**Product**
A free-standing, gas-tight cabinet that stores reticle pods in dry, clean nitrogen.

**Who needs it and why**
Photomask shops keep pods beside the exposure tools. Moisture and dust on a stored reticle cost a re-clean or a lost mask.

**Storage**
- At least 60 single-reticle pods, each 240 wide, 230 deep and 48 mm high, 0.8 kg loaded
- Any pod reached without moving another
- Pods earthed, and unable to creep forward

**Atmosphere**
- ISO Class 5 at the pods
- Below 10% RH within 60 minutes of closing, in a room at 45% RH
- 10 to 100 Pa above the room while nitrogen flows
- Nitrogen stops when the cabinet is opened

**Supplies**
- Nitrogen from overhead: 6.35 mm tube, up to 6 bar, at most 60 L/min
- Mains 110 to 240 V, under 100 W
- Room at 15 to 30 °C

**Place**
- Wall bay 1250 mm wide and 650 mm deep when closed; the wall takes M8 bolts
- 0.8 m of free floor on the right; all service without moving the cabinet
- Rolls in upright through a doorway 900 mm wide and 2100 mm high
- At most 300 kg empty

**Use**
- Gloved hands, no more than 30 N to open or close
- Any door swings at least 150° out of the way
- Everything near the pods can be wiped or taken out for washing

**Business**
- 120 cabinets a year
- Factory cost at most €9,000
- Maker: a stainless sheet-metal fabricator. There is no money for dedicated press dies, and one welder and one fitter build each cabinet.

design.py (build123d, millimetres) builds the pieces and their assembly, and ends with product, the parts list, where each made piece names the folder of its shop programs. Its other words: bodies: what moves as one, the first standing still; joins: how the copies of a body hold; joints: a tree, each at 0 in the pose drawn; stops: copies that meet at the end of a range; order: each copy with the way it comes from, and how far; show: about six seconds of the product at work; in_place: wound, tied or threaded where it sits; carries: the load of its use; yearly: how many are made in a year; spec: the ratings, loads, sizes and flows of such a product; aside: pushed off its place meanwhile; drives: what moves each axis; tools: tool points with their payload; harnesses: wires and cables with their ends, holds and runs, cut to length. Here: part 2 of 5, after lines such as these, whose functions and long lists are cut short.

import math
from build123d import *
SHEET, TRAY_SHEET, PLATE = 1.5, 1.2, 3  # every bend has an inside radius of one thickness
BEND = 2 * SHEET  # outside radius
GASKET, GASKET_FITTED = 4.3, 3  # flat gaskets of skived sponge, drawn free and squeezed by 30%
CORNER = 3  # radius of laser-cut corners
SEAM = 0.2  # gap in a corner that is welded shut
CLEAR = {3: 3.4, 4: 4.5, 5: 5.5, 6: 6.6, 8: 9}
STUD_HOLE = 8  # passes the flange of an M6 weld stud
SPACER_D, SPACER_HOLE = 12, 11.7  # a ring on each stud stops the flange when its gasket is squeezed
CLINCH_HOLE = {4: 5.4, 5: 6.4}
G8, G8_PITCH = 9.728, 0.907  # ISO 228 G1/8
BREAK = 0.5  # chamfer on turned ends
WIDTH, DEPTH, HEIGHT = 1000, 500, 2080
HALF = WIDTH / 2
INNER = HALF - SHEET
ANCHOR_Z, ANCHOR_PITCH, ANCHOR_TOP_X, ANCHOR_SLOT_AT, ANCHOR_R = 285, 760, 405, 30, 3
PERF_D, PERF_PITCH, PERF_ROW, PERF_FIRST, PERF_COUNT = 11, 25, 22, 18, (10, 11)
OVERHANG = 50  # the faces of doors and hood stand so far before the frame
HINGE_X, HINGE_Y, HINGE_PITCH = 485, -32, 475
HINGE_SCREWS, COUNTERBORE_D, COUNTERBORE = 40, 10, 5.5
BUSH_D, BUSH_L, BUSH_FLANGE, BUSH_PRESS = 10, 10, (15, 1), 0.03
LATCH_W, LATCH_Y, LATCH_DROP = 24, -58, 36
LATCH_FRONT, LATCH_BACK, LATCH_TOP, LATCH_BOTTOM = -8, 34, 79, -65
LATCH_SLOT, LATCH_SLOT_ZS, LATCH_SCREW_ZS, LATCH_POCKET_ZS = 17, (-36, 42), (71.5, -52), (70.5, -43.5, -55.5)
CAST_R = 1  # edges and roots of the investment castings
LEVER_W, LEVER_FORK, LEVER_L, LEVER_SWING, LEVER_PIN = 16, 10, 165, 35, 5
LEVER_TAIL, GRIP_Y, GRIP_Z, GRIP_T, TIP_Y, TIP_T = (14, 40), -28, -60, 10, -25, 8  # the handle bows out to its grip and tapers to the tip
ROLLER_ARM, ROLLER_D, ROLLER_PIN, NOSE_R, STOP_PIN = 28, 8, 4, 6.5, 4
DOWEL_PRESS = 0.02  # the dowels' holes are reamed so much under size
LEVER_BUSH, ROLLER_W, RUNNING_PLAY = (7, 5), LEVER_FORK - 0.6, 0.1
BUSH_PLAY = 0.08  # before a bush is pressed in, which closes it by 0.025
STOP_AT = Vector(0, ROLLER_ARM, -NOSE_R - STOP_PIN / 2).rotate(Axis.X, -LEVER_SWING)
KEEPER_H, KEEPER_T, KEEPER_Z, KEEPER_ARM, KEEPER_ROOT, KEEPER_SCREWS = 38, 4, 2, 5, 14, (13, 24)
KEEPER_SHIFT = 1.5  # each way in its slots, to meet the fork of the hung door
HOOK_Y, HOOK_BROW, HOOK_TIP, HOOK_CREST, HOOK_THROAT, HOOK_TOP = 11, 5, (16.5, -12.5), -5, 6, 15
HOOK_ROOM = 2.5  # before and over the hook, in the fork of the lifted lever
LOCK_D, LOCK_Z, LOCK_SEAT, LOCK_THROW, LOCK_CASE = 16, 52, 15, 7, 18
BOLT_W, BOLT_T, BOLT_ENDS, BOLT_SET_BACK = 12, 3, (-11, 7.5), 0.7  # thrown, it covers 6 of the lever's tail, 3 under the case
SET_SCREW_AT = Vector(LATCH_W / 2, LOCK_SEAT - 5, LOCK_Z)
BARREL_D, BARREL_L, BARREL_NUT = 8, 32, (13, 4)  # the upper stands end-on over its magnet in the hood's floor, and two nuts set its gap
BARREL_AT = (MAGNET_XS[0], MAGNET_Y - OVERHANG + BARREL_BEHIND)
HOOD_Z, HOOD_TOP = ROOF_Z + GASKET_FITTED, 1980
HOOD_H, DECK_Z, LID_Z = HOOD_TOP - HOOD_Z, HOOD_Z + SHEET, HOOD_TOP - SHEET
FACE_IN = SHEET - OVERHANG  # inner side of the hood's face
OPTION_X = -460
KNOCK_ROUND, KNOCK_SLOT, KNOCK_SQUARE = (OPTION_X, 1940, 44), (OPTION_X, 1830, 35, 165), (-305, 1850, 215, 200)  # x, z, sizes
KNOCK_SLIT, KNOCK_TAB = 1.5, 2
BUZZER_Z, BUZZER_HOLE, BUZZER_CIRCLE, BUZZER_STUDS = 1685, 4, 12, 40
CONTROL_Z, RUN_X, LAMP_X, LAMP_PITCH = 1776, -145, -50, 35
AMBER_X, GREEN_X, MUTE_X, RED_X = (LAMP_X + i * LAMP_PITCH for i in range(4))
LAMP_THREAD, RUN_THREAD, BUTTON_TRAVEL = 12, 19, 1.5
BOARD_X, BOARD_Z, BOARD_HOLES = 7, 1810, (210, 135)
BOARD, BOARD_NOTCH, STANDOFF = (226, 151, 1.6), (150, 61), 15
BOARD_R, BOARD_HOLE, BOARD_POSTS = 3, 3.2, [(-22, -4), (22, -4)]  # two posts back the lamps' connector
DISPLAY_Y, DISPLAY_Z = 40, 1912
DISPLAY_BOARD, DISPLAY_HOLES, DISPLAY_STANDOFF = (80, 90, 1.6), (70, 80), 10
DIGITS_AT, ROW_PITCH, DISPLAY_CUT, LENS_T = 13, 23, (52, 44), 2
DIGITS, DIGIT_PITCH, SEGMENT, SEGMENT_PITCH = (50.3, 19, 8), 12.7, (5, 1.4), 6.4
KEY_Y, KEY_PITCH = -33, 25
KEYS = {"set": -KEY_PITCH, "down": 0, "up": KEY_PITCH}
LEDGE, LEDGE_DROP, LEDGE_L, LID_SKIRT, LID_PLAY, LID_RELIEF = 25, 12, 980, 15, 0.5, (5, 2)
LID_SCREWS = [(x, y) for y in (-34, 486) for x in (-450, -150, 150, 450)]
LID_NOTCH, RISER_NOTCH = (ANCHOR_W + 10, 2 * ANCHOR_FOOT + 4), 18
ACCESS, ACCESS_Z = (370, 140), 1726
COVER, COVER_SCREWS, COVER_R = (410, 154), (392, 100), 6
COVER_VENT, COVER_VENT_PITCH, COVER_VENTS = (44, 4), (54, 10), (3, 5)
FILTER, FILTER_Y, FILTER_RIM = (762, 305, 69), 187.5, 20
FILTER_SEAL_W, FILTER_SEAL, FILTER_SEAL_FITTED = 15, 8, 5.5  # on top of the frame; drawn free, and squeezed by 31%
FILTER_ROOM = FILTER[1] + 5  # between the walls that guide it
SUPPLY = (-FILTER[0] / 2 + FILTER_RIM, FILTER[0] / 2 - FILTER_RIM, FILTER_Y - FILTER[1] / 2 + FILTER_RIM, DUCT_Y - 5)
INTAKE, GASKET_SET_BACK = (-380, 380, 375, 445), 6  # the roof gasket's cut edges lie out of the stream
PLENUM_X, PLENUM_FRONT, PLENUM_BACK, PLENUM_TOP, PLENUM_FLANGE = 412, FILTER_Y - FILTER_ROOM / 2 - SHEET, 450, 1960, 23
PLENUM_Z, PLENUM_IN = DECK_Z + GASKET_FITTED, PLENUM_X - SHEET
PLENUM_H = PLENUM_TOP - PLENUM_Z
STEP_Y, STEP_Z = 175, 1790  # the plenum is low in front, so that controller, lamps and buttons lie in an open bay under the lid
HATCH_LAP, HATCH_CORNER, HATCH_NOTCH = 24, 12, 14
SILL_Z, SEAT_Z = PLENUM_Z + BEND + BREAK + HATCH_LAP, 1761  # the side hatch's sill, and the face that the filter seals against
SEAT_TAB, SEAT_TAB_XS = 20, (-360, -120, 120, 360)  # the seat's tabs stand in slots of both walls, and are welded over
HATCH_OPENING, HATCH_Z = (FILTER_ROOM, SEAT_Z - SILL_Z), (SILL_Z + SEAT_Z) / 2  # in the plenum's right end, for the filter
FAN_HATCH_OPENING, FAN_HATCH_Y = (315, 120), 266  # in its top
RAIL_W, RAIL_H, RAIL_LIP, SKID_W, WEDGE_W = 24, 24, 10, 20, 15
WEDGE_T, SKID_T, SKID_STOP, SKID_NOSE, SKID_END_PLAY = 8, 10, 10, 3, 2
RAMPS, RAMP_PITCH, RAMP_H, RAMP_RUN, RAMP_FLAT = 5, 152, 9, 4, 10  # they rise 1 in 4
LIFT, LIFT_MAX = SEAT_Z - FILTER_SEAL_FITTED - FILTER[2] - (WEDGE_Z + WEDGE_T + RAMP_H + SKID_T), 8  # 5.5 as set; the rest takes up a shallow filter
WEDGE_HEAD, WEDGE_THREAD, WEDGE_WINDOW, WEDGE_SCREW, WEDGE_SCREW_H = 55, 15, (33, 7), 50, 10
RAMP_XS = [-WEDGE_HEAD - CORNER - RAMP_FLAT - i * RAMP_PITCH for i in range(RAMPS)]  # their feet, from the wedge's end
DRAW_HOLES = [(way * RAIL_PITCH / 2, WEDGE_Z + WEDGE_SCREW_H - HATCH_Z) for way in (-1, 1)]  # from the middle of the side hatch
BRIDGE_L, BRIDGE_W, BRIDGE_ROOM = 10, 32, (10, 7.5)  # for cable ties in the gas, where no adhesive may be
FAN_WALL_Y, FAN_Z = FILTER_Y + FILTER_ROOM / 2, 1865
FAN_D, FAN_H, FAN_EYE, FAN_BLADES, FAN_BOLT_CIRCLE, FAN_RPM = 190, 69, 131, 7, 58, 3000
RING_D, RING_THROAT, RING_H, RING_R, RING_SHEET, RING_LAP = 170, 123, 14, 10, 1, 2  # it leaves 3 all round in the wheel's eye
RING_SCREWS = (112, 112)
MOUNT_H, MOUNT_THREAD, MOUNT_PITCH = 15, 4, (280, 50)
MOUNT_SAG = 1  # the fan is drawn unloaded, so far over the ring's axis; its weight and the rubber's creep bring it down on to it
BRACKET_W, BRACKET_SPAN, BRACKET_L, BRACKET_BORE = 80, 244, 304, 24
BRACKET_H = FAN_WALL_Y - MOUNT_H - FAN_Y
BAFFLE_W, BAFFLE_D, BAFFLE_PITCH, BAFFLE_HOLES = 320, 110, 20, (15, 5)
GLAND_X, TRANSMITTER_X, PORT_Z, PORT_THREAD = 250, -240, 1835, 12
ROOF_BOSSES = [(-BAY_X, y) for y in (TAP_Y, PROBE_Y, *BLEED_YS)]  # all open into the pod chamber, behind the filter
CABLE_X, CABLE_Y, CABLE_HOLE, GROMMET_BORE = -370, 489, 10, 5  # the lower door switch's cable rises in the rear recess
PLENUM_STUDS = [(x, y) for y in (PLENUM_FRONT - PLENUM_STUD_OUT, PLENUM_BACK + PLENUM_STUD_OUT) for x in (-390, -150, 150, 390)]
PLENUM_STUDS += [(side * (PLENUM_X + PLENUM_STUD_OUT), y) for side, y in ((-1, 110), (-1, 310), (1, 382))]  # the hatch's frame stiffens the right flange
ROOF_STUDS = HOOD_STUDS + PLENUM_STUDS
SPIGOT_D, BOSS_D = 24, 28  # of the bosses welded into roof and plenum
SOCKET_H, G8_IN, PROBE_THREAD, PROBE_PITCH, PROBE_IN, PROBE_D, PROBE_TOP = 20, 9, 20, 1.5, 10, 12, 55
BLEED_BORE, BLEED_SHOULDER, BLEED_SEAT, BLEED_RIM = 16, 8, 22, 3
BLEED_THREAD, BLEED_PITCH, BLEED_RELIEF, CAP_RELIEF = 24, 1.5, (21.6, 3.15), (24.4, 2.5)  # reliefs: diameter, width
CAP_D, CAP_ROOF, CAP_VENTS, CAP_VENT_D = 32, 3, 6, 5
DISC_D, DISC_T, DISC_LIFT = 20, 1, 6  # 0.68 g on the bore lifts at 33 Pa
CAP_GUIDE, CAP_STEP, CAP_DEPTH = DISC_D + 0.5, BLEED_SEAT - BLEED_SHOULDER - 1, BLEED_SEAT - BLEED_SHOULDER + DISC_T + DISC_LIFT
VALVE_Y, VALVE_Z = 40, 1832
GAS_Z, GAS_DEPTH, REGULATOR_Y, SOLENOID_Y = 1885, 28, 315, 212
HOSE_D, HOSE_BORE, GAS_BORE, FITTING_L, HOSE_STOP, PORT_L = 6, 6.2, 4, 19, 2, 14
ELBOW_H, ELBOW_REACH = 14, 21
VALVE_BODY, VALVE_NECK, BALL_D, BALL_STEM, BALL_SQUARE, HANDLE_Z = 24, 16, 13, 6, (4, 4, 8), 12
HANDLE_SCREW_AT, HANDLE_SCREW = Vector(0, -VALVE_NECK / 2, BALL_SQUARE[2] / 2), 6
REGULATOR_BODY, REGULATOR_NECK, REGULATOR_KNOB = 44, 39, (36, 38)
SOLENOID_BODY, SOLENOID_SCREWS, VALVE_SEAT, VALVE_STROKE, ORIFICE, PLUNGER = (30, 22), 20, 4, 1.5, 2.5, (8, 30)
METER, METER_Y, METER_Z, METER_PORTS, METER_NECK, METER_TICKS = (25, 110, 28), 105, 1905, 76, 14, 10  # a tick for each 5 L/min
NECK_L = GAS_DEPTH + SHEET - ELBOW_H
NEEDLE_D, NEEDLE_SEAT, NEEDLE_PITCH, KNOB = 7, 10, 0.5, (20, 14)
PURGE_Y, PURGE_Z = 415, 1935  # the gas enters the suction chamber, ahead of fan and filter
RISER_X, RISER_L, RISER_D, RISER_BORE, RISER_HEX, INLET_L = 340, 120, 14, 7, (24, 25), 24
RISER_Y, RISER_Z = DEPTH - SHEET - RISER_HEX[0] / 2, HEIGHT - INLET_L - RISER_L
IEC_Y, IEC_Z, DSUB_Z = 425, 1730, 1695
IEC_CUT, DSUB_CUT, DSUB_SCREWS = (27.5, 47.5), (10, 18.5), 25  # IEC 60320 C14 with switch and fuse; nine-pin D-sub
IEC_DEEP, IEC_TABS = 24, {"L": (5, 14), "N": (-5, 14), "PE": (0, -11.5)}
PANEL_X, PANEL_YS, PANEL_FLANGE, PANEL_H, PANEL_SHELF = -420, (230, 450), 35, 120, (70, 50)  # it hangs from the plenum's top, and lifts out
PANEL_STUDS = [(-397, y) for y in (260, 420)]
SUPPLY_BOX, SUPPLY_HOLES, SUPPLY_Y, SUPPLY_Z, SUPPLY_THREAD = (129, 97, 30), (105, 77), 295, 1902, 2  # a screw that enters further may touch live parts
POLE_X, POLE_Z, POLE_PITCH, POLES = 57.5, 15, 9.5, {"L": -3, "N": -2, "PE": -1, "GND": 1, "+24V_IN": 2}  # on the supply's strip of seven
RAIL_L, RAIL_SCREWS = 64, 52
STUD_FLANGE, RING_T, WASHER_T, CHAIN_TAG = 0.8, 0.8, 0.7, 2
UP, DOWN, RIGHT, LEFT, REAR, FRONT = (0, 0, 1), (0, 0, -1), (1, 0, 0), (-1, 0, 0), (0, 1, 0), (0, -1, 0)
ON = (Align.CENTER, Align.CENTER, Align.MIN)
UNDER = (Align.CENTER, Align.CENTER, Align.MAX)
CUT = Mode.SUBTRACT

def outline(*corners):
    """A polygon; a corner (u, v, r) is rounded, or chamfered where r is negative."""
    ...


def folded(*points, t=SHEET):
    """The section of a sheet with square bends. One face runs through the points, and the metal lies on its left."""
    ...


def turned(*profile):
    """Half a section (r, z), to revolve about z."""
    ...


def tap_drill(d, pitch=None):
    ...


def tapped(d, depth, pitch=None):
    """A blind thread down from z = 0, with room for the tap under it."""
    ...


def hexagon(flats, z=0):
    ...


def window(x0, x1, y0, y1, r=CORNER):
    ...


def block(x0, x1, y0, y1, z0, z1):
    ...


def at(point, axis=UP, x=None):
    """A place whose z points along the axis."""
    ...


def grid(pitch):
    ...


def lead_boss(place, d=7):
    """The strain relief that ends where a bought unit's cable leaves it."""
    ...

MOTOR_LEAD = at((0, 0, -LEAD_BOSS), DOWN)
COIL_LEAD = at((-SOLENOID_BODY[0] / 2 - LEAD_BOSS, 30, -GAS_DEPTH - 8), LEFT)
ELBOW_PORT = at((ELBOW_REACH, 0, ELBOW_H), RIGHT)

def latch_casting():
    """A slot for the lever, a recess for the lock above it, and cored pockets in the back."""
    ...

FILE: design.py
def make_latch_body():
    with BuildPart() as body:
        add(latch_casting())
        with Locations(at((0, 0, LOCK_Z), FRONT)):
            Hole(LOCK_D / 2)
        with Locations(at((0, 0, 0), RIGHT)):
            Hole((LEVER_PIN - DOWEL_PRESS) / 2)
        with Locations(at(STOP_AT, RIGHT)):
            Hole((STOP_PIN - DOWEL_PRESS) / 2)
        with Locations(*[at((-LATCH_W / 2, HINGE_Y - LATCH_Y, z), LEFT) for z in LATCH_SCREW_ZS]):
            CounterBoreHole(CLEAR[5] / 2, COUNTERBORE_D / 2, COUNTERBORE)
        with Locations(at(SET_SCREW_AT, RIGHT)):
            Hole(4 / 2, LATCH_W / 2)  # M4 set screw of the lock, covered by the door
    return body.part


def lever_fork():
    """The slot that takes the roller and the keeper's hook. Its roof lies level when the lever is lifted, and over it the tail is solid."""
    root = Vector(0, HOOK_Y - HOOK_ROOM, HOOK_TOP + HOOK_ROOM).rotate(Axis.X, LEVER_SWING)
    roof = root.Z + (40 - root.Y) * math.tan(math.radians(LEVER_SWING))
    with BuildPart(mode=Mode.PRIVATE) as slot:
        extrude(Plane.YZ * outline((9, -10), (40, -10), (40, roof), (root.Y, root.Z, 4), (9, 3, 10)), amount=LEVER_FORK / 2, both=True)
        fillet(slot.edges().filter_by(Axis.X, reverse=True), CAST_R)
    return slot.part


def lever_casting():
    """Handle below, forked nose with the roller toward the jamb, and a tail above that the lock's bolt blocks."""
    tail = [(LEVER_TAIL[0], 12, 4), (*LEVER_TAIL, 1.5), (LATCH_FRONT / 2, LEVER_TAIL[1], 4), (LATCH_FRONT, 8, 20)]
    handle = [(-24, -18, 30), (GRIP_Y, GRIP_Z, 200), (TIP_Y, -LEVER_L - 1), (TIP_Y + TIP_T, -LEVER_L - 1), (GRIP_Y + GRIP_T, GRIP_Z, 10)]
    heel = [(LATCH_FRONT, -48, 3), (LATCH_FRONT, -24, 6), (4, -NOSE_R, 6)]
    with BuildPart(mode=Mode.PRIVATE) as lever:
        with BuildSketch(Plane.YZ):
            add(outline((ROLLER_ARM, -NOSE_R), (ROLLER_ARM, NOSE_R), (ROLLER_ARM - 3, NOSE_R, 10), *tail, *handle, *heel))
            with Locations((ROLLER_ARM, 0)):
                Circle(NOSE_R)
        extrude(amount=LEVER_W / 2, both=True)
        with BuildSketch(Plane.XZ):  # round tip
            SlotOverall(2 * LEVER_L, LEVER_W, rotation=90)
        extrude(amount=LEVER_L, both=True, mode=Mode.INTERSECT)
        fillet(lever.edges().filter_by(Axis.X, reverse=True), CAST_R)
        add(lever_fork(), mode=CUT)
    return lever.part


def make_latch_lever():
    with BuildPart() as lever:
        add(lever_casting())
        with Locations(at((0, 0, 0), RIGHT)):
            Hole(LEVER_BUSH[0] / 2)
        with Locations(at((0, ROLLER_ARM, 0), RIGHT)):
            Hole((ROLLER_PIN - DOWEL_PRESS) / 2)
    return lever.part


def make_lever_bush():
    with BuildPart() as bush:
        Cylinder((LEVER_BUSH[0] + BUSH_PRESS) / 2, LEVER_BUSH[1], align=UNDER)
        chamfer(bush.edges().filter_by(GeomType.CIRCLE), 0.3)
        Hole((LEVER_PIN + BUSH_PLAY) / 2)
    return bush.part


def make_latch_roller():
    with BuildPart() as roller:
        Cylinder(ROLLER_D / 2, ROLLER_W)
        chamfer(roller.edges().filter_by(GeomType.CIRCLE), BREAK)
        Hole((ROLLER_PIN + RUNNING_PLAY) / 2)
    return roller.part


def keeper_casting():
    """The sloped nose cams the roller under when the door is pushed to. The roller then climbs the ramp, draws the door in by 4 and settles behind the crest."""
    jamb, seat = -LATCH_Y, ROLLER_ARM - ROLLER_D / 2
    root = jamb - KEEPER_T
    with BuildPart(mode=Mode.PRIVATE) as keeper:
        with BuildSketch(Plane.XZ.offset(-jamb)):
            with Locations((0, KEEPER_Z)):
                RectangleRounded(LATCH_W, KEEPER_H, 4)
        extrude(amount=KEEPER_T)
        low, high = (KEEPER_Z + way * KEEPER_ROOT / 2 for way in (-1, 1))
        back = [(root, high), (root - KEEPER_T, high, 4), (LATCH_BACK + 4, HOOK_TOP, 10), (HOOK_Y, HOOK_TOP, 4)]
        nose = [(HOOK_Y, HOOK_BROW, 6), (*HOOK_TIP, 2), (seat, HOOK_CREST, 2)]
        hook = outline(*back, *nose, (seat, HOOK_THROAT, 2), (LATCH_BACK + 4, HOOK_THROAT, 6), (root - KEEPER_T, low, 4), (root, low))
        extrude(Plane.YZ * hook, amount=KEEPER_ARM / 2, both=True)
        fillet(keeper.faces().filter_by(Axis.Y).sort_by(Axis.Y)[-2].inner_wires()[0].edges(), 0.6)
    return keeper.part


def make_keeper():
    with BuildPart() as keeper:
        add(keeper_casting())
        with BuildSketch(Plane.XZ.offset(LATCH_Y)):
            with Locations((0, KEEPER_Z)), Locations(*grid(KEEPER_SCREWS)):
                SlotCenterToCenter(2 * KEEPER_SHIFT, CLEAR[4])
        extrude(amount=KEEPER_T, mode=CUT)
    return keeper.part


def make_lock_case():
    """The barrel points to +z from the shoulder; y is up."""
    front, flat = LOCK_SEAT - LATCH_FRONT, LATCH_SLOT / 2 - 0.3
    with BuildPart() as case:
        Cylinder(LOCK_D / 2 - 0.05, front, align=ON)
        extrude(Plane.XZ * outline((-flat, -6), (flat, -6), (flat, 0, -CAST_R), (-flat, 0, -CAST_R)), amount=LOCK_CASE / 2, both=True)
        revolve(turned((0, -6), (8, -6), (8, -14, 2), (3.5, -14), (3.5, -16.5, 1.5), (0, -16.5)), Axis.Z)
        guide = BOLT_W / 2 + RUNNING_PLAY
        add(block(-guide, guide, *BOLT_ENDS, -BOLT_SET_BACK - BOLT_T - RUNNING_PLAY, RUNNING_PLAY - BOLT_SET_BACK), mode=CUT)
        add(block(-1, 1, -4, 4, front - 8, front), mode=CUT)  # keyway
    return case.part


def make_lock_bolt():
    with BuildPart() as bolt:
        extrude(Plane.XY.offset(-BOLT_SET_BACK) * window(-BOLT_W / 2, BOLT_W / 2, *BOLT_ENDS, 1), amount=-BOLT_T)
    return bolt.part


# ================================================================ hood
def knock_out(x, z, w, h=None):
    """A slit round an optional cut-out, which hangs on four tabs."""
    with BuildSketch(mode=Mode.PRIVATE) as slit:
        with Locations((x, z - HOOD_Z)):
            if h:
                Rectangle(w, h)
                Rectangle(w - 2 * KNOCK_SLIT, h - 2 * KNOCK_SLIT, mode=CUT)
            else:
                Circle(w / 2)
                Circle(w / 2 - KNOCK_SLIT, mode=CUT)
            Rectangle(2 * w, KNOCK_TAB, mode=CUT)
            Rectangle(KNOCK_TAB, 2 * (h or w), mode=CUT)
    return slit.sketch


def service_side():
    """The openings in the hood's right side, by y and z."""
    with BuildSketch(mode=Mode.PRIVATE) as openings:
        with Locations((FILTER_Y, ACCESS_Z)):
            RectangleRounded(*ACCESS, CORNER)
            with Locations(*grid(COVER_SCREWS)):
                Circle(CLINCH_HOLE[4] / 2)
        with Locations((DISPLAY_Y, DISPLAY_Z)):
            with Locations((0, DIGITS_AT)):
                RectangleRounded(*DISPLAY_CUT, CORNER)
            with Locations(*grid(DISPLAY_HOLES)):
                Circle(CLEAR[3] / 2)
        with Locations(*[(KEY_Y, CONTROL_Z + z) for z in KEYS.values()]):
            Circle(LAMP_THREAD / 2 + 0.1)
        with Locations((KEY_Y, DSUB_Z)):
            RectangleRounded(*DSUB_CUT, 2)
            with GridLocations(0, DSUB_SCREWS, 1, 2):
                Circle(3.2 / 2)
        with Locations((IEC_Y, IEC_Z)):
            RectangleRounded(*IEC_CUT, 1)
        for y, z, neck in ((VALVE_Y, VALVE_Z, VALVE_NECK), (REGULATOR_Y, GAS_Z, REGULATOR_NECK)):
            with Locations((y, z)):
                Circle((neck + BREAK) / 2)
        with Locations((SOLENOID_Y, GAS_Z)), GridLocations(SOLENOID_SCREWS, 0, 2, 1):
            Circle(CLEAR[4] / 2)
        with Locations((METER_Y, METER_Z)), GridLocations(0, METER_PORTS, 1, 2):
            Circle((METER_NECK + BREAK) / 2)
    return openings.sketch


def make_hood_wrap():
    with BuildPart() as wrap:
        extrude(folded((-HALF, DEPTH), (-HALF, -OVERHANG), (HALF, -OVERHANG), (HALF, DEPTH)), amount=HOOD_H)
        with BuildSketch(Plane.XZ.offset(OVERHANG)):
            for shape in (KNOCK_ROUND, KNOCK_SLOT, KNOCK_SQUARE):
                add(knock_out(*shape))
            with Locations((OPTION_X, BUZZER_Z - HOOD_Z)):
                Circle(BUZZER_HOLE / 2)
                with PolarLocations(BUZZER_CIRCLE / 2, 6, 30):
                    Circle(BUZZER_HOLE / 2)
            with Locations((RUN_X, CONTROL_Z - HOOD_Z)):
                Circle(RUN_THREAD / 2 + 0.1)
            with Locations(*[(x, CONTROL_Z - HOOD_Z) for x in (AMBER_X, GREEN_X, MUTE_X, RED_X)]):
                Circle(LAMP_THREAD / 2 + 0.1)
            with Locations((BOARD_X, BOARD_Z - HOOD_Z)), Locations(*grid(BOARD_HOLES)):
                Circle(CLEAR[3] / 2)
        extrude(amount=-SHEET, mode=CUT)
        extrude(Plane((HALF, 0, -HOOD_Z), REAR, RIGHT) * service_side(), amount=-SHEET, mode=CUT)
    return wrap.part


def make_hood_back():
    top = HOOD_H - SHEET
    with BuildPart() as back:
        extrude(Plane.YZ * folded((0, 0), (0, top), (-LEDGE, top)), amount=INNER, both=True)
        with Locations(*[(x, y - DEPTH, top) for x, y in LID_SCREWS if y > 0]):
            Hole(CLINCH_HOLE[4] / 2, BEND)
        with Locations((RISER_X, RISER_Y - DEPTH, top)):
            Hole((RISER_D + SEAM) / 2, BEND)
    return back.part


def make_lid_ledge():
    with BuildPart() as ledge:
        extrude(Plane.YZ * folded((LEDGE, 0), (0, 0), (0, -LEDGE_DROP)), amount=LEDGE_L / 2, both=True)
        with Locations(*[(x, y - FACE_IN) for x, y in LID_SCREWS if y < 0]):
            Hole(CLINCH_HOLE[4] / 2)
    return ledge.part


def deck(shape, t, stud_hole, set_back=0):
    """The openings that hood floor and roof gasket share."""
    with BuildPart() as plate:
        with BuildSketch():
            add(shape)
            for x0, x1, y0, y1 in (SUPPLY, INTAKE):
                add(window(x0 - set_back, x1 + set_back, y0 - set_back, y1 + set_back), mode=CUT)
            with Locations(*ROOF_STUDS):
                Circle(stud_hole / 2, mode=CUT)
            with Locations(*ROOF_BOSSES):
                Circle(BOSS_D / 2 + 4, mode=CUT)
            with Locations((CABLE_X, CABLE_Y)):
                Circle((CABLE_HOLE + set_back) / 2, mode=CUT)
        extrude(amount=t)
    return plate.part


def make_hood_floor():
    with BuildPart() as floor:
        add(deck(outline((-INNER, FACE_IN, SHEET), (INNER, FACE_IN, SHEET), (INNER, DEPTH - SHEET), (-INNER, DEPTH - SHEET)), SHEET, STUD_HOLE))
        with Locations(BARREL_AT):
            Hole((BARREL_D + SEAM) / 2)
    return floor.part


def make_roof_gasket():
    return deck(window(-HALF, HALF, 0, DEPTH), GASKET, SPACER_HOLE, GASKET_SET_BACK)


def make_lid():
    half, front, (deep, wide) = INNER - LID_PLAY, FACE_IN + LID_PLAY, LID_RELIEF
    skirt = (FACE_IN + LEDGE + 3, DEPTH - LEDGE - 3)
    with BuildPart() as lid:
        extrude(Plane.XZ.offset(-skirt[1]) * folded((half, -LID_SKIRT), (half, 0), (-half, 0), (-half, -LID_SKIRT)), amount=skirt[1] - skirt[0])
        extrude(window(-half, half, front, skirt[0] - wide, wide), amount=-SHEET)
        extrude(window(-half, half, skirt[1] + wide, DEPTH, wide), amount=-SHEET)
        add(block(deep - half, half - deep, skirt[0] - wide, skirt[1] + wide, -SHEET, 0))
        with BuildSketch():
            with Locations((-ANCHOR_TOP_X, DEPTH), (ANCHOR_TOP_X, DEPTH)):
                RectangleRounded(*LID_NOTCH, CORNER)
            with Locations((RISER_X, DEPTH)):  # open, so that the lid comes off with the gas connected
                SlotCenterToCenter(2 * (DEPTH - RISER_Y), RISER_NOTCH, rotation=90)
        extrude(amount=-SHEET, mode=CUT)
        with Locations(*LID_SCREWS):
            Hole(CLEAR[4] / 2)
    return lid.part


def make_service_cover():
    """Spent nitrogen and the supply's heat leave by its slots."""
    with BuildPart() as cover:
        with BuildSketch():
            RectangleRounded(*COVER, COVER_R)
            with GridLocations(*COVER_VENT_PITCH, *COVER_VENTS):
                SlotOverall(*COVER_VENT, mode=CUT)
        extrude(amount=SHEET)
        with Locations(*grid(COVER_SCREWS)):
            Hole(CLEAR[4] / 2)
    return cover.part


# ================================================================ fan and filter
def make_filter_frame():
    with BuildPart() as frame:
        Box(*FILTER, align=ON)
        Box(FILTER[0] - 2 * FILTER_RIM, FILTER[1] - 2 * FILTER_RIM, FILTER[2], align=ON, mode=CUT)
    return frame.part


def make_filter_pack():
    long, wide, pleats = FILTER[0] - 2 * FILTER_RIM, FILTER[1] - 2 * FILTER_RIM, 48
    with BuildPart() as pack:
        with BuildSketch(Plane.XY.offset(8)):
            with GridLocations(long / pleats, 0, pleats, 1):
                Rectangle(9, wide)
            with GridLocations(0, wide / 3, 1, 2):
                Rectangle(long, 3)
        extrude(amount=FILTER[2] - 16)
    return pack.part


def make_filter_gasket():
    """Lies along the middle of the frame's rim."""
    long, wide = (side - FILTER_RIM for side in FILTER[:2])
    with BuildPart() as gasket:
        Box(long + FILTER_SEAL_W, wide + FILTER_SEAL_W, FILTER_SEAL, align=ON)
        Box(long - FILTER_SEAL_W, wide - FILTER_SEAL_W, FILTER_SEAL, align=ON, mode=CUT)
    return gasket.part


def make_filter_seat():
    """The floor of the fan's chamber. A perforated tongue under the wheel keeps its blast off the medium."""
    x, y = (side / 2 - FILTER_RIM for side in FILTER[:2])
    tongue = [(BAFFLE_W / 2, y), (BAFFLE_W / 2, y - BAFFLE_D), (-BAFFLE_W / 2, y - BAFFLE_D), (-BAFFLE_W / 2, y)]
    with BuildPart() as seat:
        with BuildSketch():
            Rectangle(2 * PLENUM_IN, FILTER_ROOM)
            with Locations(*[(tab, 0) for tab in SEAT_TAB_XS]):
                Rectangle(SEAT_TAB, FILTER_ROOM + 2 * SHEET)
            add(outline(*[(*corner, CORNER) for corner in [(-x, -y), (x, -y), (x, y), *tongue, (-x, y)]]), mode=CUT)
            with Locations((0, y - BAFFLE_D / 2)), GridLocations(BAFFLE_PITCH, BAFFLE_PITCH, *BAFFLE_HOLES):
                Circle(PERF_D / 2, mode=CUT)
        extrude(amount=PLATE)
    return seat.part


def seat_slots(y, z):
    """For the seat's tabs, in a wall at y whose piece has its origin at the height z."""
    with BuildSketch(Plane.XZ.offset(-y), mode=Mode.PRIVATE) as slots:
        with Locations(*[(x, SEAT_Z + PLATE / 2 - z) for x in SEAT_TAB_XS]):
            Rectangle(SEAT_TAB + SEAM, PLATE + SEAM)
    return slots.sketch


def make_filter_rail():
    """A trough for wedge and skid. Its lip is welded to the wall while it lies on the bench, level with the plenum's flanges."""
    half = RAIL_W / 2
    with BuildPart() as rail:
        extrude(Plane.YZ * folded((-half, RAIL_LIP), (-half, 0), (half, 0), (half, RAIL_H)), amount=PLENUM_IN, both=True)
    return rail.part


def make_filter_wedge():
    """Its tapped end lies on x = 0, and the screw's tip runs free in the window behind the thread."""
    low, high, run, (long, wide) = WEDGE_T, WEDGE_T + RAMP_H, RAMP_H * RAMP_RUN, WEDGE_WINDOW
    teeth = [corner for x in RAMP_XS for corner in ((x, low, 2 * CORNER), (x - run, high), (x - run - RAMP_FLAT, high), (x - run - RAMP_FLAT, low, CORNER))]
    with BuildPart() as wedge:
        with BuildSketch(Plane.XZ):
            add(outline((0, 0, -1), (0, high), (-WEDGE_HEAD, high), (-WEDGE_HEAD, low, CORNER), *teeth[:-1], (teeth[-1][0], 0)))
            with Locations((-WEDGE_THREAD - long / 2, WEDGE_SCREW_H)):
                SlotOverall(long, wide, mode=CUT)
        extrude(amount=WEDGE_W / 2, both=True)
        with Locations(at((0, 0, WEDGE_SCREW_H), RIGHT)):
            Hole(6 / 2, WEDGE_THREAD + wide)  # M6
    return wedge.part


def make_filter_skid():
    """The filter lies on z = 0, against the stop at the far end. Its nose, on x = 0, bears on the plenum's wall."""
    thick, far, stop = SKID_T + RAMP_H, SKID_END_PLAY - 2 * PLENUM_IN, -PLENUM_IN - FILTER[0] / 2 - CORNER
    feet = [x - LIFT_MAX * RAMP_RUN for x in RAMP_XS]
    teeth = [corner for x in feet for corner in ((x + RAMP_FLAT, -SKID_T, CORNER), (x + RAMP_FLAT, -thick), (x, -thick, 2 * CORNER), (x - RAMP_H * RAMP_RUN, -SKID_T, 2 * CORNER))]
    nose = [(0, -SKID_T - SKID_NOSE), (-RAMP_FLAT, -SKID_T - SKID_NOSE), (-RAMP_FLAT - SKID_NOSE * RAMP_RUN, -SKID_T, 2 * CORNER)]
    with BuildPart() as skid:
        extrude(Plane.XZ * outline((0, 0, -2), *nose, *teeth, (far, -SKID_T), (far, SKID_STOP), (stop, SKID_STOP), (stop, 0, CORNER)), amount=SKID_W / 2, both=True)
    return skid.part


def make_plenum_gasket():
    x, inside = PLENUM_X + PLENUM_FLANGE, PLENUM_X - BEND
    with BuildPart() as gasket:
        with BuildSketch():
            add(window(-x, x, PLENUM_FRONT - PLENUM_FLANGE, PLENUM_BACK + PLENUM_FLANGE))
            add(window(-inside, inside, PLENUM_FRONT + BEND, FAN_WALL_Y - SHEET), mode=CUT)
            add(window(-inside, inside, FAN_WALL_Y + PLENUM_FLANGE, PLENUM_BACK - BEND), mode=CUT)
            with Locations(*PLENUM_STUDS):
                Circle(SPACER_HOLE / 2, mode=CUT)
        extrude(amount=GASKET)
    return gasket.part


def make_plenum_wrap():
    step = STEP_Z - PLENUM_Z
    section = folded((PLENUM_BACK + PLENUM_FLANGE, SHEET), (PLENUM_BACK, SHEET), (PLENUM_BACK, PLENUM_H), (STEP_Y, PLENUM_H), (STEP_Y, step), (PLENUM_FRONT, step),
                     (PLENUM_FRONT, SHEET), (PLENUM_FRONT - PLENUM_FLANGE, SHEET))
    with BuildPart() as wrap:
        extrude(Plane.YZ * section, amount=PLENUM_X + SHEET, both=True)
        with Locations(*[p for p in PLENUM_STUDS if abs(p[0]) < PLENUM_X]):
            Hole(STUD_HOLE / 2)
        with Locations(*[at((x, STEP_Y, PORT_Z - PLENUM_Z), FRONT) for x in (GLAND_X, TRANSMITTER_X)]):
            Hole(PORT_THREAD / 2 + 0.1, BEND)
        extrude(seat_slots(PLENUM_FRONT, PLENUM_Z), amount=-SHEET, mode=CUT)
        with BuildSketch(Plane.XY.offset(PLENUM_H)):
            with Locations((0, FAN_HATCH_Y)):
                RectangleRounded(*FAN_HATCH_OPENING, CORNER)
        extrude(amount=-SHEET, mode=CUT)
        with Locations((PLENUM_X + SHEET, PLENUM_FRONT, HATCH_Z - PLENUM_Z)):  # the side hatch's frame passes here
            Box(BEND, BEND, HATCH_OPENING[1] + 2 * (HATCH_LAP + SEAM), mode=CUT)
    return wrap.part


def plenum_end(side):
    top, step, front, riser, back = PLENUM_H - SHEET, STEP_Z - PLENUM_Z - SHEET, PLENUM_FRONT + SHEET, STEP_Y + SHEET, PLENUM_BACK - SHEET
    with BuildPart() as end:
        extrude(Plane.XZ.offset(-back) * folded((-SHEET, HATCH_LAP), (-SHEET, 0), (PLENUM_FLANGE, 0)), amount=back - front)
        extrude(Plane.YZ * outline((front, BEND), (back, BEND), (back, top, SHEET), (riser, top, SHEET), (riser, step, BEND), (front, step, SHEET)), amount=-SHEET)
        add(block(SHEET + SEAM, PLENUM_FLANGE, PLENUM_FRONT - PLENUM_FLANGE, PLENUM_BACK + PLENUM_FLANGE, 0, SHEET))  # ears close the flange's corners
        with Locations(*[(side * x - PLENUM_X, y) for x, y in PLENUM_STUDS if side * x > PLENUM_X]):
            Hole(STUD_HOLE / 2)
        if side < 0:
            mirror(about=Plane.YZ, mode=Mode.REPLACE)
    return end.part


def make_left_plenum_end():
    return plenum_end(-1)


def make_right_plenum_end():
    """The hatch takes the whole depth of the filter's room, so its opening runs out at the front."""
    with BuildPart() as end:
        add(plenum_end(1))
        extrude(Plane.YZ * window(0, FAN_WALL_Y, SILL_Z - PLENUM_Z, SEAT_Z - PLENUM_Z), amount=-SHEET, mode=CUT)
        with Locations(at((0, FILTER_Y, HATCH_Z - PLENUM_Z), RIGHT)), Locations(*DRAW_HOLES):
            Hole(CLEAR[6] / 2)
        with Locations(at((0, PURGE_Y, PURGE_Z - PLENUM_Z), RIGHT)):
            Hole((SPIGOT_D + SEAM) / 2)
    return end.part


def hatch_studs(opening):
    return [(i * (opening[0] + HATCH_LAP) / 6, j * (opening[1] + HATCH_LAP) / 2) for i in (-3, -1, 1, 3) for j in (-1, 1)]


def hatch_plate(opening, t, is_open, hole=None, notches=()):
    with BuildPart() as plate:
        with BuildSketch():
            RectangleRounded(opening[0] + 2 * HATCH_LAP, opening[1] + 2 * HATCH_LAP, HATCH_CORNER)
            if is_open:
                RectangleRounded(*opening, CORNER, mode=CUT)
            if hole:
                with Locations(*hatch_studs(opening)):
                    Circle(hole / 2, mode=CUT)
            for x, y in notches:  # in the lower edge, round the heads of the wedges' screws
                with Locations((x, y - HATCH_LAP / 2)):
                    SlotCenterToCenter(HATCH_LAP, HATCH_NOTCH, rotation=90, mode=CUT)
        extrude(amount=t)
    return plate.part


def make_hatch_frame():
    """Keeps the gasket's seat flat, carries the studs, and takes the pull of the wedges' screws."""
    with BuildPart() as frame:
        add(hatch_plate(HATCH_OPENING, PLATE, is_open=True))
        with Locations(*DRAW_HOLES):
            Hole(CLEAR[6] / 2)
    return frame.part

def make_hatch_gasket():
    return hatch_plate(HATCH_OPENING, GASKET, is_open=True, hole=SPACER_HOLE, notches=DRAW_HOLES)


def make_hatch():
    """Thick enough not to bow between its studs."""
    return hatch_plate(HATCH_OPENING, PLATE, is_open=False, hole=STUD_HOLE, notches=DRAW_HOLES)


def make_fan_hatch_frame():
    return hatch_plate(FAN_HATCH_OPENING, PLATE, is_open=True)


def make_fan_hatch_gasket():
    return hatch_plate(FAN_HATCH_OPENING, GASKET, is_open=True, hole=SPACER_HOLE)


def make_fan_hatch():
    return hatch_plate(FAN_HATCH_OPENING, PLATE, is_open=False, hole=STUD_HOLE)


def make_tie_bridge():
    """The cable lies on it along x, and the tie passes under it."""
    side, top = BRIDGE_ROOM[0] / 2, BRIDGE_ROOM[1]
    with BuildPart() as bridge:
        extrude(Plane.XZ * folded((-BRIDGE_W / 2, 0), (-side, 0), (-side, top), (side, top), (side, 0), (BRIDGE_W / 2, 0)), amount=BRIDGE_L / 2, both=True)
    return bridge.part


def make_fan_wall():
    """About the inlet ring's axis; the suction chamber lies behind it."""
    with BuildPart() as wall:
        extrude(Plane.YZ * folded((0, PLENUM_TOP - SHEET - FAN_Z), (0, PLENUM_Z - FAN_Z), (PLENUM_FLANGE, PLENUM_Z - FAN_Z)), amount=PLENUM_IN, both=True)
        with BuildSketch(Plane.XZ):
            Circle(RING_THROAT / 2 + RING_R)
            with Locations(*grid(RING_SCREWS), *[(x, z + MOUNT_SAG) for x, z in grid(MOUNT_PITCH)]):
                Circle(CLINCH_HOLE[4] / 2)
        extrude(amount=-SHEET, mode=CUT)
        extrude(seat_slots(0, FAN_Z), amount=-SHEET, mode=CUT)
    return wall.part


def make_inlet_ring():
    throat, t = RING_THROAT / 2, RING_SHEET
    with BuildPart() as ring:
        revolve(turned((RING_D / 2, 0), (RING_D / 2, t), (throat + t, t, RING_R - t), (throat + t, RING_H), (throat, RING_H), (throat, 0, RING_R)), Axis.Z)
        with Locations(*grid(RING_SCREWS)):
            Hole(CLEAR[4] / 2)
    return ring.part


def make_fan_bracket():
    """A hat section; the motor sits on z = 0."""
    leg, tip, top = BRACKET_SPAN / 2, BRACKET_L / 2, BRACKET_H - PLATE
    with BuildPart() as bracket:
        extrude(Plane.XZ * folded((-tip, top), (-leg, top), (-leg, -PLATE), (leg, -PLATE), (leg, top), (tip, top), t=PLATE), amount=BRACKET_W / 2, both=True)
        Hole(BRACKET_BORE / 2)  # for the motor's cable
        with PolarLocations(FAN_BOLT_CIRCLE / 2, 4):
            Hole(CLEAR[4] / 2)
        with Locations(*grid(MOUNT_PITCH)):
            Hole(CLEAR[4] / 2)
    return bracket.part


def make_fan_motor():
    with BuildPart() as motor:
        revolve(turned((0, 0), (36, 0), (36, 8), (30, 8), (30, 40), (0, 40)), Axis.Z)
        with PolarLocations(FAN_BOLT_CIRCLE / 2, 4):
            Hole(4 / 2, 6.5)
        with Locations((0, 0, 40)):
            Hole(4.05, 30)  # its own two ball bearings
        add(lead_boss(MOTOR_LEAD, 10))
    return motor.part


def make_fan_wheel():
    rim, eye = FAN_D / 2, FAN_EYE / 2
    with BuildPart() as wheel:
        with BuildSketch(mode=Mode.PRIVATE) as blade:  # curved backward
            with BuildLine():
                RadiusArc((eye + 1, 0), (77, -53), 75)
                Line((77, -53), (75.5, -54))
                RadiusArc((75.5, -54), (eye, -2), -75)
                Line((eye, -2), (eye + 1, 0))
            make_face()
        with BuildSketch(Plane.XY.offset(11)):
            with PolarLocations(0, FAN_BLADES):
                add(blade.sketch)
        extrude(amount=44, dir=UP)
        revolve(turned((30.5, 10), (rim, 10), (rim, 12), (36, 12), (36, 46, 5), (0, 46), (0, 12), (4, 12), (4, 40.1), (30.5, 40.1)), Axis.Z)  # back plate, rotor, shaft
        revolve(turned((rim, 54), (rim, 56), (eye + 2, 56, 8), (eye + 2, FAN_H), (eye, FAN_H), (eye, 54)), Axis.Z)  # shroud
    return wheel.part


def make_rubber_mount():
    with BuildPart() as mount:
        Cylinder(7.5, MOUNT_H, align=ON)
        Cylinder(4 / 2, 10, align=UNDER)
        with Locations((0, 0, MOUNT_H)):
            Hole(4 / 2, MOUNT_THREAD + BREAK)
    return mount.part


# ================================================================ gas train
def make_riser():
    """One flat of its hexagon is welded to the hood's back, and its stem passes the ledge."""
    (flats, high), corner = RISER_HEX, RISER_HEX[0] / 2 + 2
    with BuildPart() as riser:
        revolve(turned((0, 0), (corner, 0, -2), (corner, high, -2), (RISER_D / 2, high, 1), (RISER_D / 2, RISER_L), (0, RISER_L)), Axis.Z)
        extrude(hexagon(flats), amount=RISER_L, mode=Mode.INTERSECT)
        with Locations(at((0, 0, RISER_L)), at((0, 0, 0), DOWN)):
            add(tapped(G8, G8_IN, G8_PITCH), mode=CUT)
        Hole(RISER_BORE / 2)
    return riser.part


def make_inlet_fitting():
    with BuildPart() as fitting:
        Cylinder(G8 / 2, 6, align=UNDER)
        extrude(hexagon(14), amount=7)
        revolve(turned((0, 7), (6.5, 7), (6.5, INLET_L - 3, 1), (4.5, INLET_L - 3), (4.5, INLET_L - 1.5), (6, INLET_L - 1.5), (6, INLET_L), (0, INLET_L)), Axis.Z)
        with Locations((0, 0, INLET_L)):
            Hole(6.6 / 2, 17)  # takes 1/4 inch tube
        Hole(2.4)
    return fitting.part


def push_in_port():
    """A bought unit's own port for the hose; its mouth lies on z = 0."""
    with BuildPart(mode=Mode.PRIVATE) as port:
        revolve(turned((HOSE_BORE / 2, 0), (5.5, 0), (5.5, -1.5), (4.5, -1.5), (4.5, -2.5), (6.5, -2.5), (6.5, -PORT_L), (HOSE_BORE / 2, -PORT_L)), Axis.Z)
    return port.part


def gas_port(long, way):
    return at((way[0] * (long / 2 + PORT_L), 0, -GAS_DEPTH), way)


def gas_unit(long, high, deep):
    """A body behind the wall, whose inner face lies on z = 0; gas enters at +x and leaves at -x."""
    with BuildPart(mode=Mode.PRIVATE) as unit:
        with BuildSketch():
            RectangleRounded(long, high, CORNER)
        extrude(amount=-GAS_DEPTH - deep / 2)
        with Locations(gas_port(long, LEFT), gas_port(long, RIGHT)):
            add(push_in_port())
    return unit.part


def make_inlet_valve():
    with BuildPart() as valve:
        add(gas_unit(VALVE_BODY, VALVE_BODY, VALVE_BODY))
        Cylinder(VALVE_NECK / 2, 9, align=ON)
        Hole((BALL_STEM + RUNNING_PLAY) / 2, GAS_DEPTH)
        with Locations(at((0, 0, -GAS_DEPTH), RIGHT)):
            Sphere(BALL_D / 2 + RUNNING_PLAY, mode=CUT)
            Hole(GAS_BORE / 2)
    return valve.part


def make_inlet_valve_ball():
    with BuildPart() as ball:
        with Locations((0, 0, -GAS_DEPTH)):
            Sphere(BALL_D / 2)
            Cylinder(BALL_STEM / 2, GAS_DEPTH + HANDLE_Z, align=ON)
        with Locations((0, 0, HANDLE_Z)):
            Box(*BALL_SQUARE, align=ON)
        with Locations(at((0, 0, -GAS_DEPTH), RIGHT)):
            Hole(GAS_BORE / 2)
    return ball.part


def make_inlet_valve_handle():
    with BuildPart() as handle:
        with BuildSketch():
            Circle(VALVE_NECK / 2)
            SlotOverall(44, 6)
        extrude(amount=16)
        Box(*BALL_SQUARE, align=ON, mode=CUT)
        with Locations(at(HANDLE_SCREW_AT, FRONT)):
            Hole(4 / 2, VALVE_NECK / 2)  # M4 set screw
    return handle.part


def make_regulator():
    """Its gauge lies in the face of its knob."""
    rim, top = REGULATOR_KNOB[0] / 2, REGULATOR_KNOB[1]
    with BuildPart() as regulator:
        add(gas_unit(REGULATOR_BODY, REGULATOR_BODY, VALVE_BODY))
        Cylinder(REGULATOR_NECK / 2, 10, align=ON)
        revolve(turned((0, 0), (rim, 0), (rim, top, 1), (rim - 2, top), (rim - 2, top - 2), (0, top - 2)), Axis.Z)
        extrude(Plane.XY.offset(top - 2) * outline((-1, -4), (1, -4), (0, 12)), amount=1)  # pointer
        with Locations((0, 0, top - 2)), PolarLocations(rim - 4, 9, -45, 270, endpoint=True):
            Box(3, 0.6, 0.6, mode=CUT)  # a tick for each half bar
        with Locations(at((0, 0, -GAS_DEPTH), RIGHT)):
            Hole(GAS_BORE / 2)
    return regulator.part


def make_solenoid_valve():
    """The coil stands along +y. Gas rises beside the plunger, and leaves by the orifice under it."""
    (long, high), cavity = SOLENOID_BODY, PLUNGER[0] / 2 + ORIFICE + 1
    feed = PLUNGER[0] / 2 + (ORIFICE + 1) / 2
    with BuildPart() as valve:
        add(gas_unit(long, high, long))
        upright = Plane((0, 0, -GAS_DEPTH), RIGHT, REAR)
        extrude(upright.offset(high / 2) * window(-long / 2, long / 2, -long / 2, long / 2), amount=32)
        extrude(upright * hexagon(14, high / 2 + 32), amount=5)
        with Locations(upright.offset(VALVE_SEAT)):
            Cylinder(cavity, 4, align=ON, mode=CUT)
            Cylinder(PLUNGER[0] / 2 + RUNNING_PLAY, PLUNGER[1] + VALVE_STROKE, align=ON, mode=CUT)
            with Locations((0, 0), (feed, 0)):
                Cylinder(ORIFICE / 2, VALVE_SEAT, align=UNDER, mode=CUT)
        with Locations(at((feed - GAS_BORE / 2, 0, -GAS_DEPTH), RIGHT), at((GAS_BORE / 2, 0, -GAS_DEPTH), LEFT)):
            Cylinder(GAS_BORE / 2, long, align=ON, mode=CUT)
        with GridLocations(SOLENOID_SCREWS, 0, 2, 1):
            Hole(4 / 2, 8)
        add(lead_boss(COIL_LEAD))
    return valve.part


def make_solenoid_plunger():
    with BuildPart() as plunger:
        Cylinder(PLUNGER[0] / 2, PLUNGER[1], align=ON)
    return plunger.part


def make_flowmeter():
    """A clear block on two hollow necks; gas enters the lower, passes the needle and rises in the tapered tube. The float is left out."""
    tube = METER[2] / 2
    with BuildPart() as meter:
        with BuildSketch():
            RectangleRounded(*METER[:2], 2)
        extrude(amount=METER[2])
        with GridLocations(0, METER_PORTS, 1, 2):
            Cylinder(METER_NECK / 2, NECK_L, align=UNDER)
            with Locations((0, 0, -NECK_L)):
                Hole(G8 / 2, G8_IN)
                Hole(GAS_BORE / 2, NECK_L + tube)
        with Locations(at((0, 0, tube), REAR)):
            Cone(2.5, 4, METER_PORTS, mode=CUT)
        with Locations((0, -METER_PORTS / 2, METER[2])):
            Hole(NEEDLE_D / 2, METER[2] - NEEDLE_SEAT)
        with Locations((0, 6, METER[2])), GridLocations(0, 6, 1, METER_TICKS):
            Box(10, 0.5, 0.6, mode=CUT)
    return meter.part


def make_flowmeter_needle():
    """Drawn shut, about the meter's back."""
    stem, tip, (knob, high), foot = NEEDLE_D / 2, GAS_BORE / 2 + BREAK, KNOB, METER[2] + 4
    with BuildPart() as needle:
        revolve(turned((0, NEEDLE_SEAT), (tip, NEEDLE_SEAT), (tip, NEEDLE_SEAT + 1), (1.5, NEEDLE_SEAT + 2), (1.5, 2 * NEEDLE_SEAT), (stem, 2 * NEEDLE_SEAT), (stem, foot),
                       (knob / 2, foot), (knob / 2, foot + high, -1), (0, foot + high)), Axis.Z)
        with Locations((0, 0, foot)), PolarLocations(knob / 2, 18):
            Cylinder(0.7, high, align=ON, mode=CUT)
    return needle.part


def make_hose_fitting():
    with BuildPart() as fitting:
        revolve(turned((2.25, -6), (G8 / 2, -6), (G8 / 2, 0), (5.9, 0), (5.9, 16.5), (4.5, 16.5), (4.5, 17.5), (5.5, 17.5), (5.5, FITTING_L), (2.25, FITTING_L)), Axis.Z)
        extrude(hexagon(13), amount=5)
        with Locations((0, 0, FITTING_L)):
            Hole(HOSE_BORE / 2, FITTING_L - HOSE_STOP)
        Hole(2.25)
    return fitting.part


def make_hose_elbow():
    """Its body swivels on the stud, so it is aimed after it is tight; drawn fixed."""
    with BuildPart() as elbow:
        Cylinder(G8 / 2, 6, align=UNDER)
        extrude(hexagon(13), amount=5)
        revolve(turned((0, 5), (6, 5), (6, ELBOW_H), (0, ELBOW_H)), Axis.Z)
        with Locations(at((0, 0, ELBOW_H), RIGHT)):
            Cylinder(6.5, 2 * (ELBOW_REACH - PORT_L))
            Cylinder(GAS_BORE / 2, ELBOW_REACH, align=ON, mode=CUT)
        add(ELBOW_PORT * push_in_port())
        Hole(2.25, ELBOW_H + 2.5)
    return elbow.part


def boss_rim(high):
    """The outside of a boss that is welded into a sheet, from its spigot upward."""
    return (SPIGOT_D / 2, -SHEET), (SPIGOT_D / 2, 0), (BOSS_D / 2, 0), (BOSS_D / 2, high, -BREAK)


def make_purge_socket():
    core, end = tap_drill(G8, G8_PITCH) / 2, SOCKET_H - G8_IN
    with BuildPart() as socket:
        revolve(turned(*boss_rim(SOCKET_H), (G8 / 2, SOCKET_H), (G8 / 2, end), (core, end), (core, -SHEET)), Axis.Z)
    return socket.part


def make_probe_socket():
    """The thread ends well above the weld."""
    core, end = tap_drill(PROBE_THREAD, PROBE_PITCH) / 2, SOCKET_H - PROBE_IN - 2 * PROBE_PITCH
    with BuildPart() as socket:
        revolve(turned(*boss_rim(SOCKET_H), (PROBE_THREAD / 2, SOCKET_H), (PROBE_THREAD / 2, end), (core, end), (core, -SHEET)), Axis.Z)
    return socket.part


def make_bleed_seat():
    thread, root, relief, top = BLEED_THREAD / 2, BLEED_RELIEF[0] / 2, BLEED_SHOULDER + BLEED_RELIEF[1], BLEED_SEAT - BLEED_RIM
    neck = [(root, BLEED_SHOULDER), (root, relief), (thread, relief), (thread, top, -1), (DISC_D / 2, top)]
    with BuildPart() as seat:
        revolve(turned(*boss_rim(BLEED_SHOULDER), *neck, (DISC_D / 2, BLEED_SEAT, -1), (BLEED_BORE / 2, BLEED_SEAT), (BLEED_BORE / 2, -SHEET)), Axis.Z)
    return seat.part


def make_bleed_cap():
    """Guides the disc and limits its lift; the gas leaves by the holes in its side."""
    thread, root, end, top = BLEED_THREAD / 2, CAP_RELIEF[0] / 2, CAP_STEP - CAP_RELIEF[1], CAP_DEPTH + CAP_ROOF
    inside = [(0, CAP_DEPTH), (CAP_GUIDE / 2, CAP_DEPTH), (CAP_GUIDE / 2, CAP_STEP), (root, CAP_STEP), (root, end), (thread, end), (thread, 0)]
    with BuildPart() as cap:
        revolve(turned((CAP_D / 2, 0, -BREAK), (CAP_D / 2, top, 1), (0, top), *inside), Axis.Z)
        with Locations(*cap_vents()):
            Hole(CAP_VENT_D / 2, CAP_D / 4)
    return cap.part


def cap_vents():
    return [Rot(0, 0, 360 * i / CAP_VENTS) * at((CAP_D / 2, 0, CAP_DEPTH - DISC_T - CAP_VENT_D / 2), RIGHT) for i in range(CAP_VENTS)]


def make_bleed_disc():
    with BuildPart() as disc:
        Cylinder(DISC_D / 2, DISC_T, align=ON)
    return disc.part


# ================================================================ electrics
def make_mains_panel():
    """Its flange lies on z = 0. The supply sits on the web, and the terminals face up from the shelf."""
    (front, rear), (out, long) = PANEL_YS, PANEL_SHELF
    with BuildPart() as panel:
        extrude(Plane.XZ.offset(-rear) * folded((-out, -PANEL_H), (SHEET, -PANEL_H), (SHEET, 0), (PANEL_FLANGE, 0)), amount=rear - front)
        add(block(-out, SHEET, front, rear - long, -PANEL_H, BEND - PANEL_H), mode=CUT)
        with Locations(*[(x - PANEL_X, y) for x, y in PANEL_STUDS]):
            Hole(STUD_HOLE / 2, BEND)
        with Locations(at((0, SUPPLY_Y, SUPPLY_Z - PLENUM_TOP), LEFT)), Locations(*grid(SUPPLY_HOLES)):
            Hole(CLEAR[3] / 2, BEND)
        with Locations((-out / 2, rear - long / 2, -PANEL_H)), GridLocations(RAIL_SCREWS, 0, 2, 1):
            Hole(CLINCH_HOLE[4] / 2, BEND)
    return panel.part


def make_controller_board():
    """The notch clears the lamps; the parts face the plenum."""
    with BuildPart() as board:
        with BuildSketch():
            RectangleRounded(*BOARD[:2], BOARD_R)
            with Locations((0, -BOARD[1] / 2)):
                RectangleRounded(BOARD_NOTCH[0], 2 * BOARD_NOTCH[1], BOARD_R, mode=CUT)
            with Locations(*grid(BOARD_HOLES), *BOARD_POSTS):
                Circle(BOARD_HOLE / 2, mode=CUT)
        extrude(amount=BOARD[2])
    return board.part


def display_plate(t, hole):
    with BuildPart() as plate:
        with BuildSketch():
            RectangleRounded(*DISPLAY_BOARD[:2], BOARD_R)
            with Locations(*grid(DISPLAY_HOLES)):
                Circle(hole / 2, mode=CUT)
        extrude(amount=t)
    return plate.part


def make_display_board():
    """The digits face the lens."""
    return display_plate(DISPLAY_BOARD[2], BOARD_HOLE)


def make_display_lens():
    """Closes the cut-out from inside; the board's standoffs hold it to the wall."""
    return display_plate(LENS_T, CLEAR[3])


def make_led_display():
    with BuildSketch(mode=Mode.PRIVATE) as digit:
        with GridLocations(0, SEGMENT_PITCH, 1, 3):
            SlotOverall(*SEGMENT)
        with GridLocations(SEGMENT_PITCH, SEGMENT_PITCH, 2, 2):
            SlotOverall(*SEGMENT, rotation=90)
        with Locations((SEGMENT[0], -SEGMENT_PITCH)):
            Circle(SEGMENT[1] / 2)
    with BuildPart() as display:
        Box(*DIGITS, align=ON)
        with BuildSketch(Plane.XY.offset(DIGITS[2])):
            with GridLocations(DIGIT_PITCH, 0, 4, 1):
                add(digit.sketch)
        extrude(amount=-0.5, mode=CUT)
    return display.part


def make_power_supply():
    long, wide, high = SUPPLY_BOX
    with BuildPart() as supply:
        Box(long, wide, high, align=ON)
        add(block(long / 2 - 17, long / 2, -wide / 2, wide / 2, 7, high), mode=CUT)
        add(block(long / 2 - 15, long / 2 - 2, -34, 34, 7, 20))  # terminal strip
        with Locations((POLE_X, 0, POLE_Z)), GridLocations(0, POLE_PITCH, 1, 7):
            Box(10, 8, 5, align=ON, mode=CUT)
            add(Pos(0, 0, RING_T) * button_screw(3.5, 4))
        with Locations((-8.5, 0, high)), GridLocations(8, 0, 12, 1):
            Box(3, 76, 1, align=UNDER, mode=CUT)  # vents
        with Locations(*grid(SUPPLY_HOLES)):
            Hole(3 / 2, SUPPLY_THREAD + BREAK)
    return supply.part


def make_mains_inlet():
    w, h = IEC_CUT
    with BuildPart() as inlet:
        extrude(window(-15.5, 15.5, -25.75, 25.75, 2), amount=3)
        extrude(window(0.2 - w / 2, w / 2 - 0.2, 0.2 - h / 2, h / 2 - 0.2, 2), amount=-IEC_DEEP)
        extrude(Pos(0, -13.5, 3) * outline((-12.3, -8.3), (12.3, -8.3), (12.3, 3.3), (7.3, 8.3), (-7.3, 8.3), (-12.3, 3.3)), amount=-16.5, mode=CUT)
        with Locations((-7, -15.5, -14), (7, -15.5, -14), (0, -11.5, -14)):
            Box(2, 4, 15.5, align=ON)
        with Locations(*[(*tab, -IEC_DEEP) for tab in IEC_TABS.values()]):
            Box(0.8, 4.8, 8, align=UNDER)
        add(block(-12, 12, -3.5, 4, 3, 3.5))  # fuse drawer
        extrude(Plane.XZ.offset(-14) * outline((-9, 3), (9, 3), (9, 7), (0, 4.5), (-9, 4)), amount=6.3, both=True)  # rocker
        for side in (-1, 1):  # snaps
            extrude(Plane.XZ * outline((side * (w / 2 - 0.5), -SHEET), (side * (w / 2 + 0.6), -SHEET), (side * (w / 2 - 0.5), -8)), amount=4, both=True)
    return inlet.part
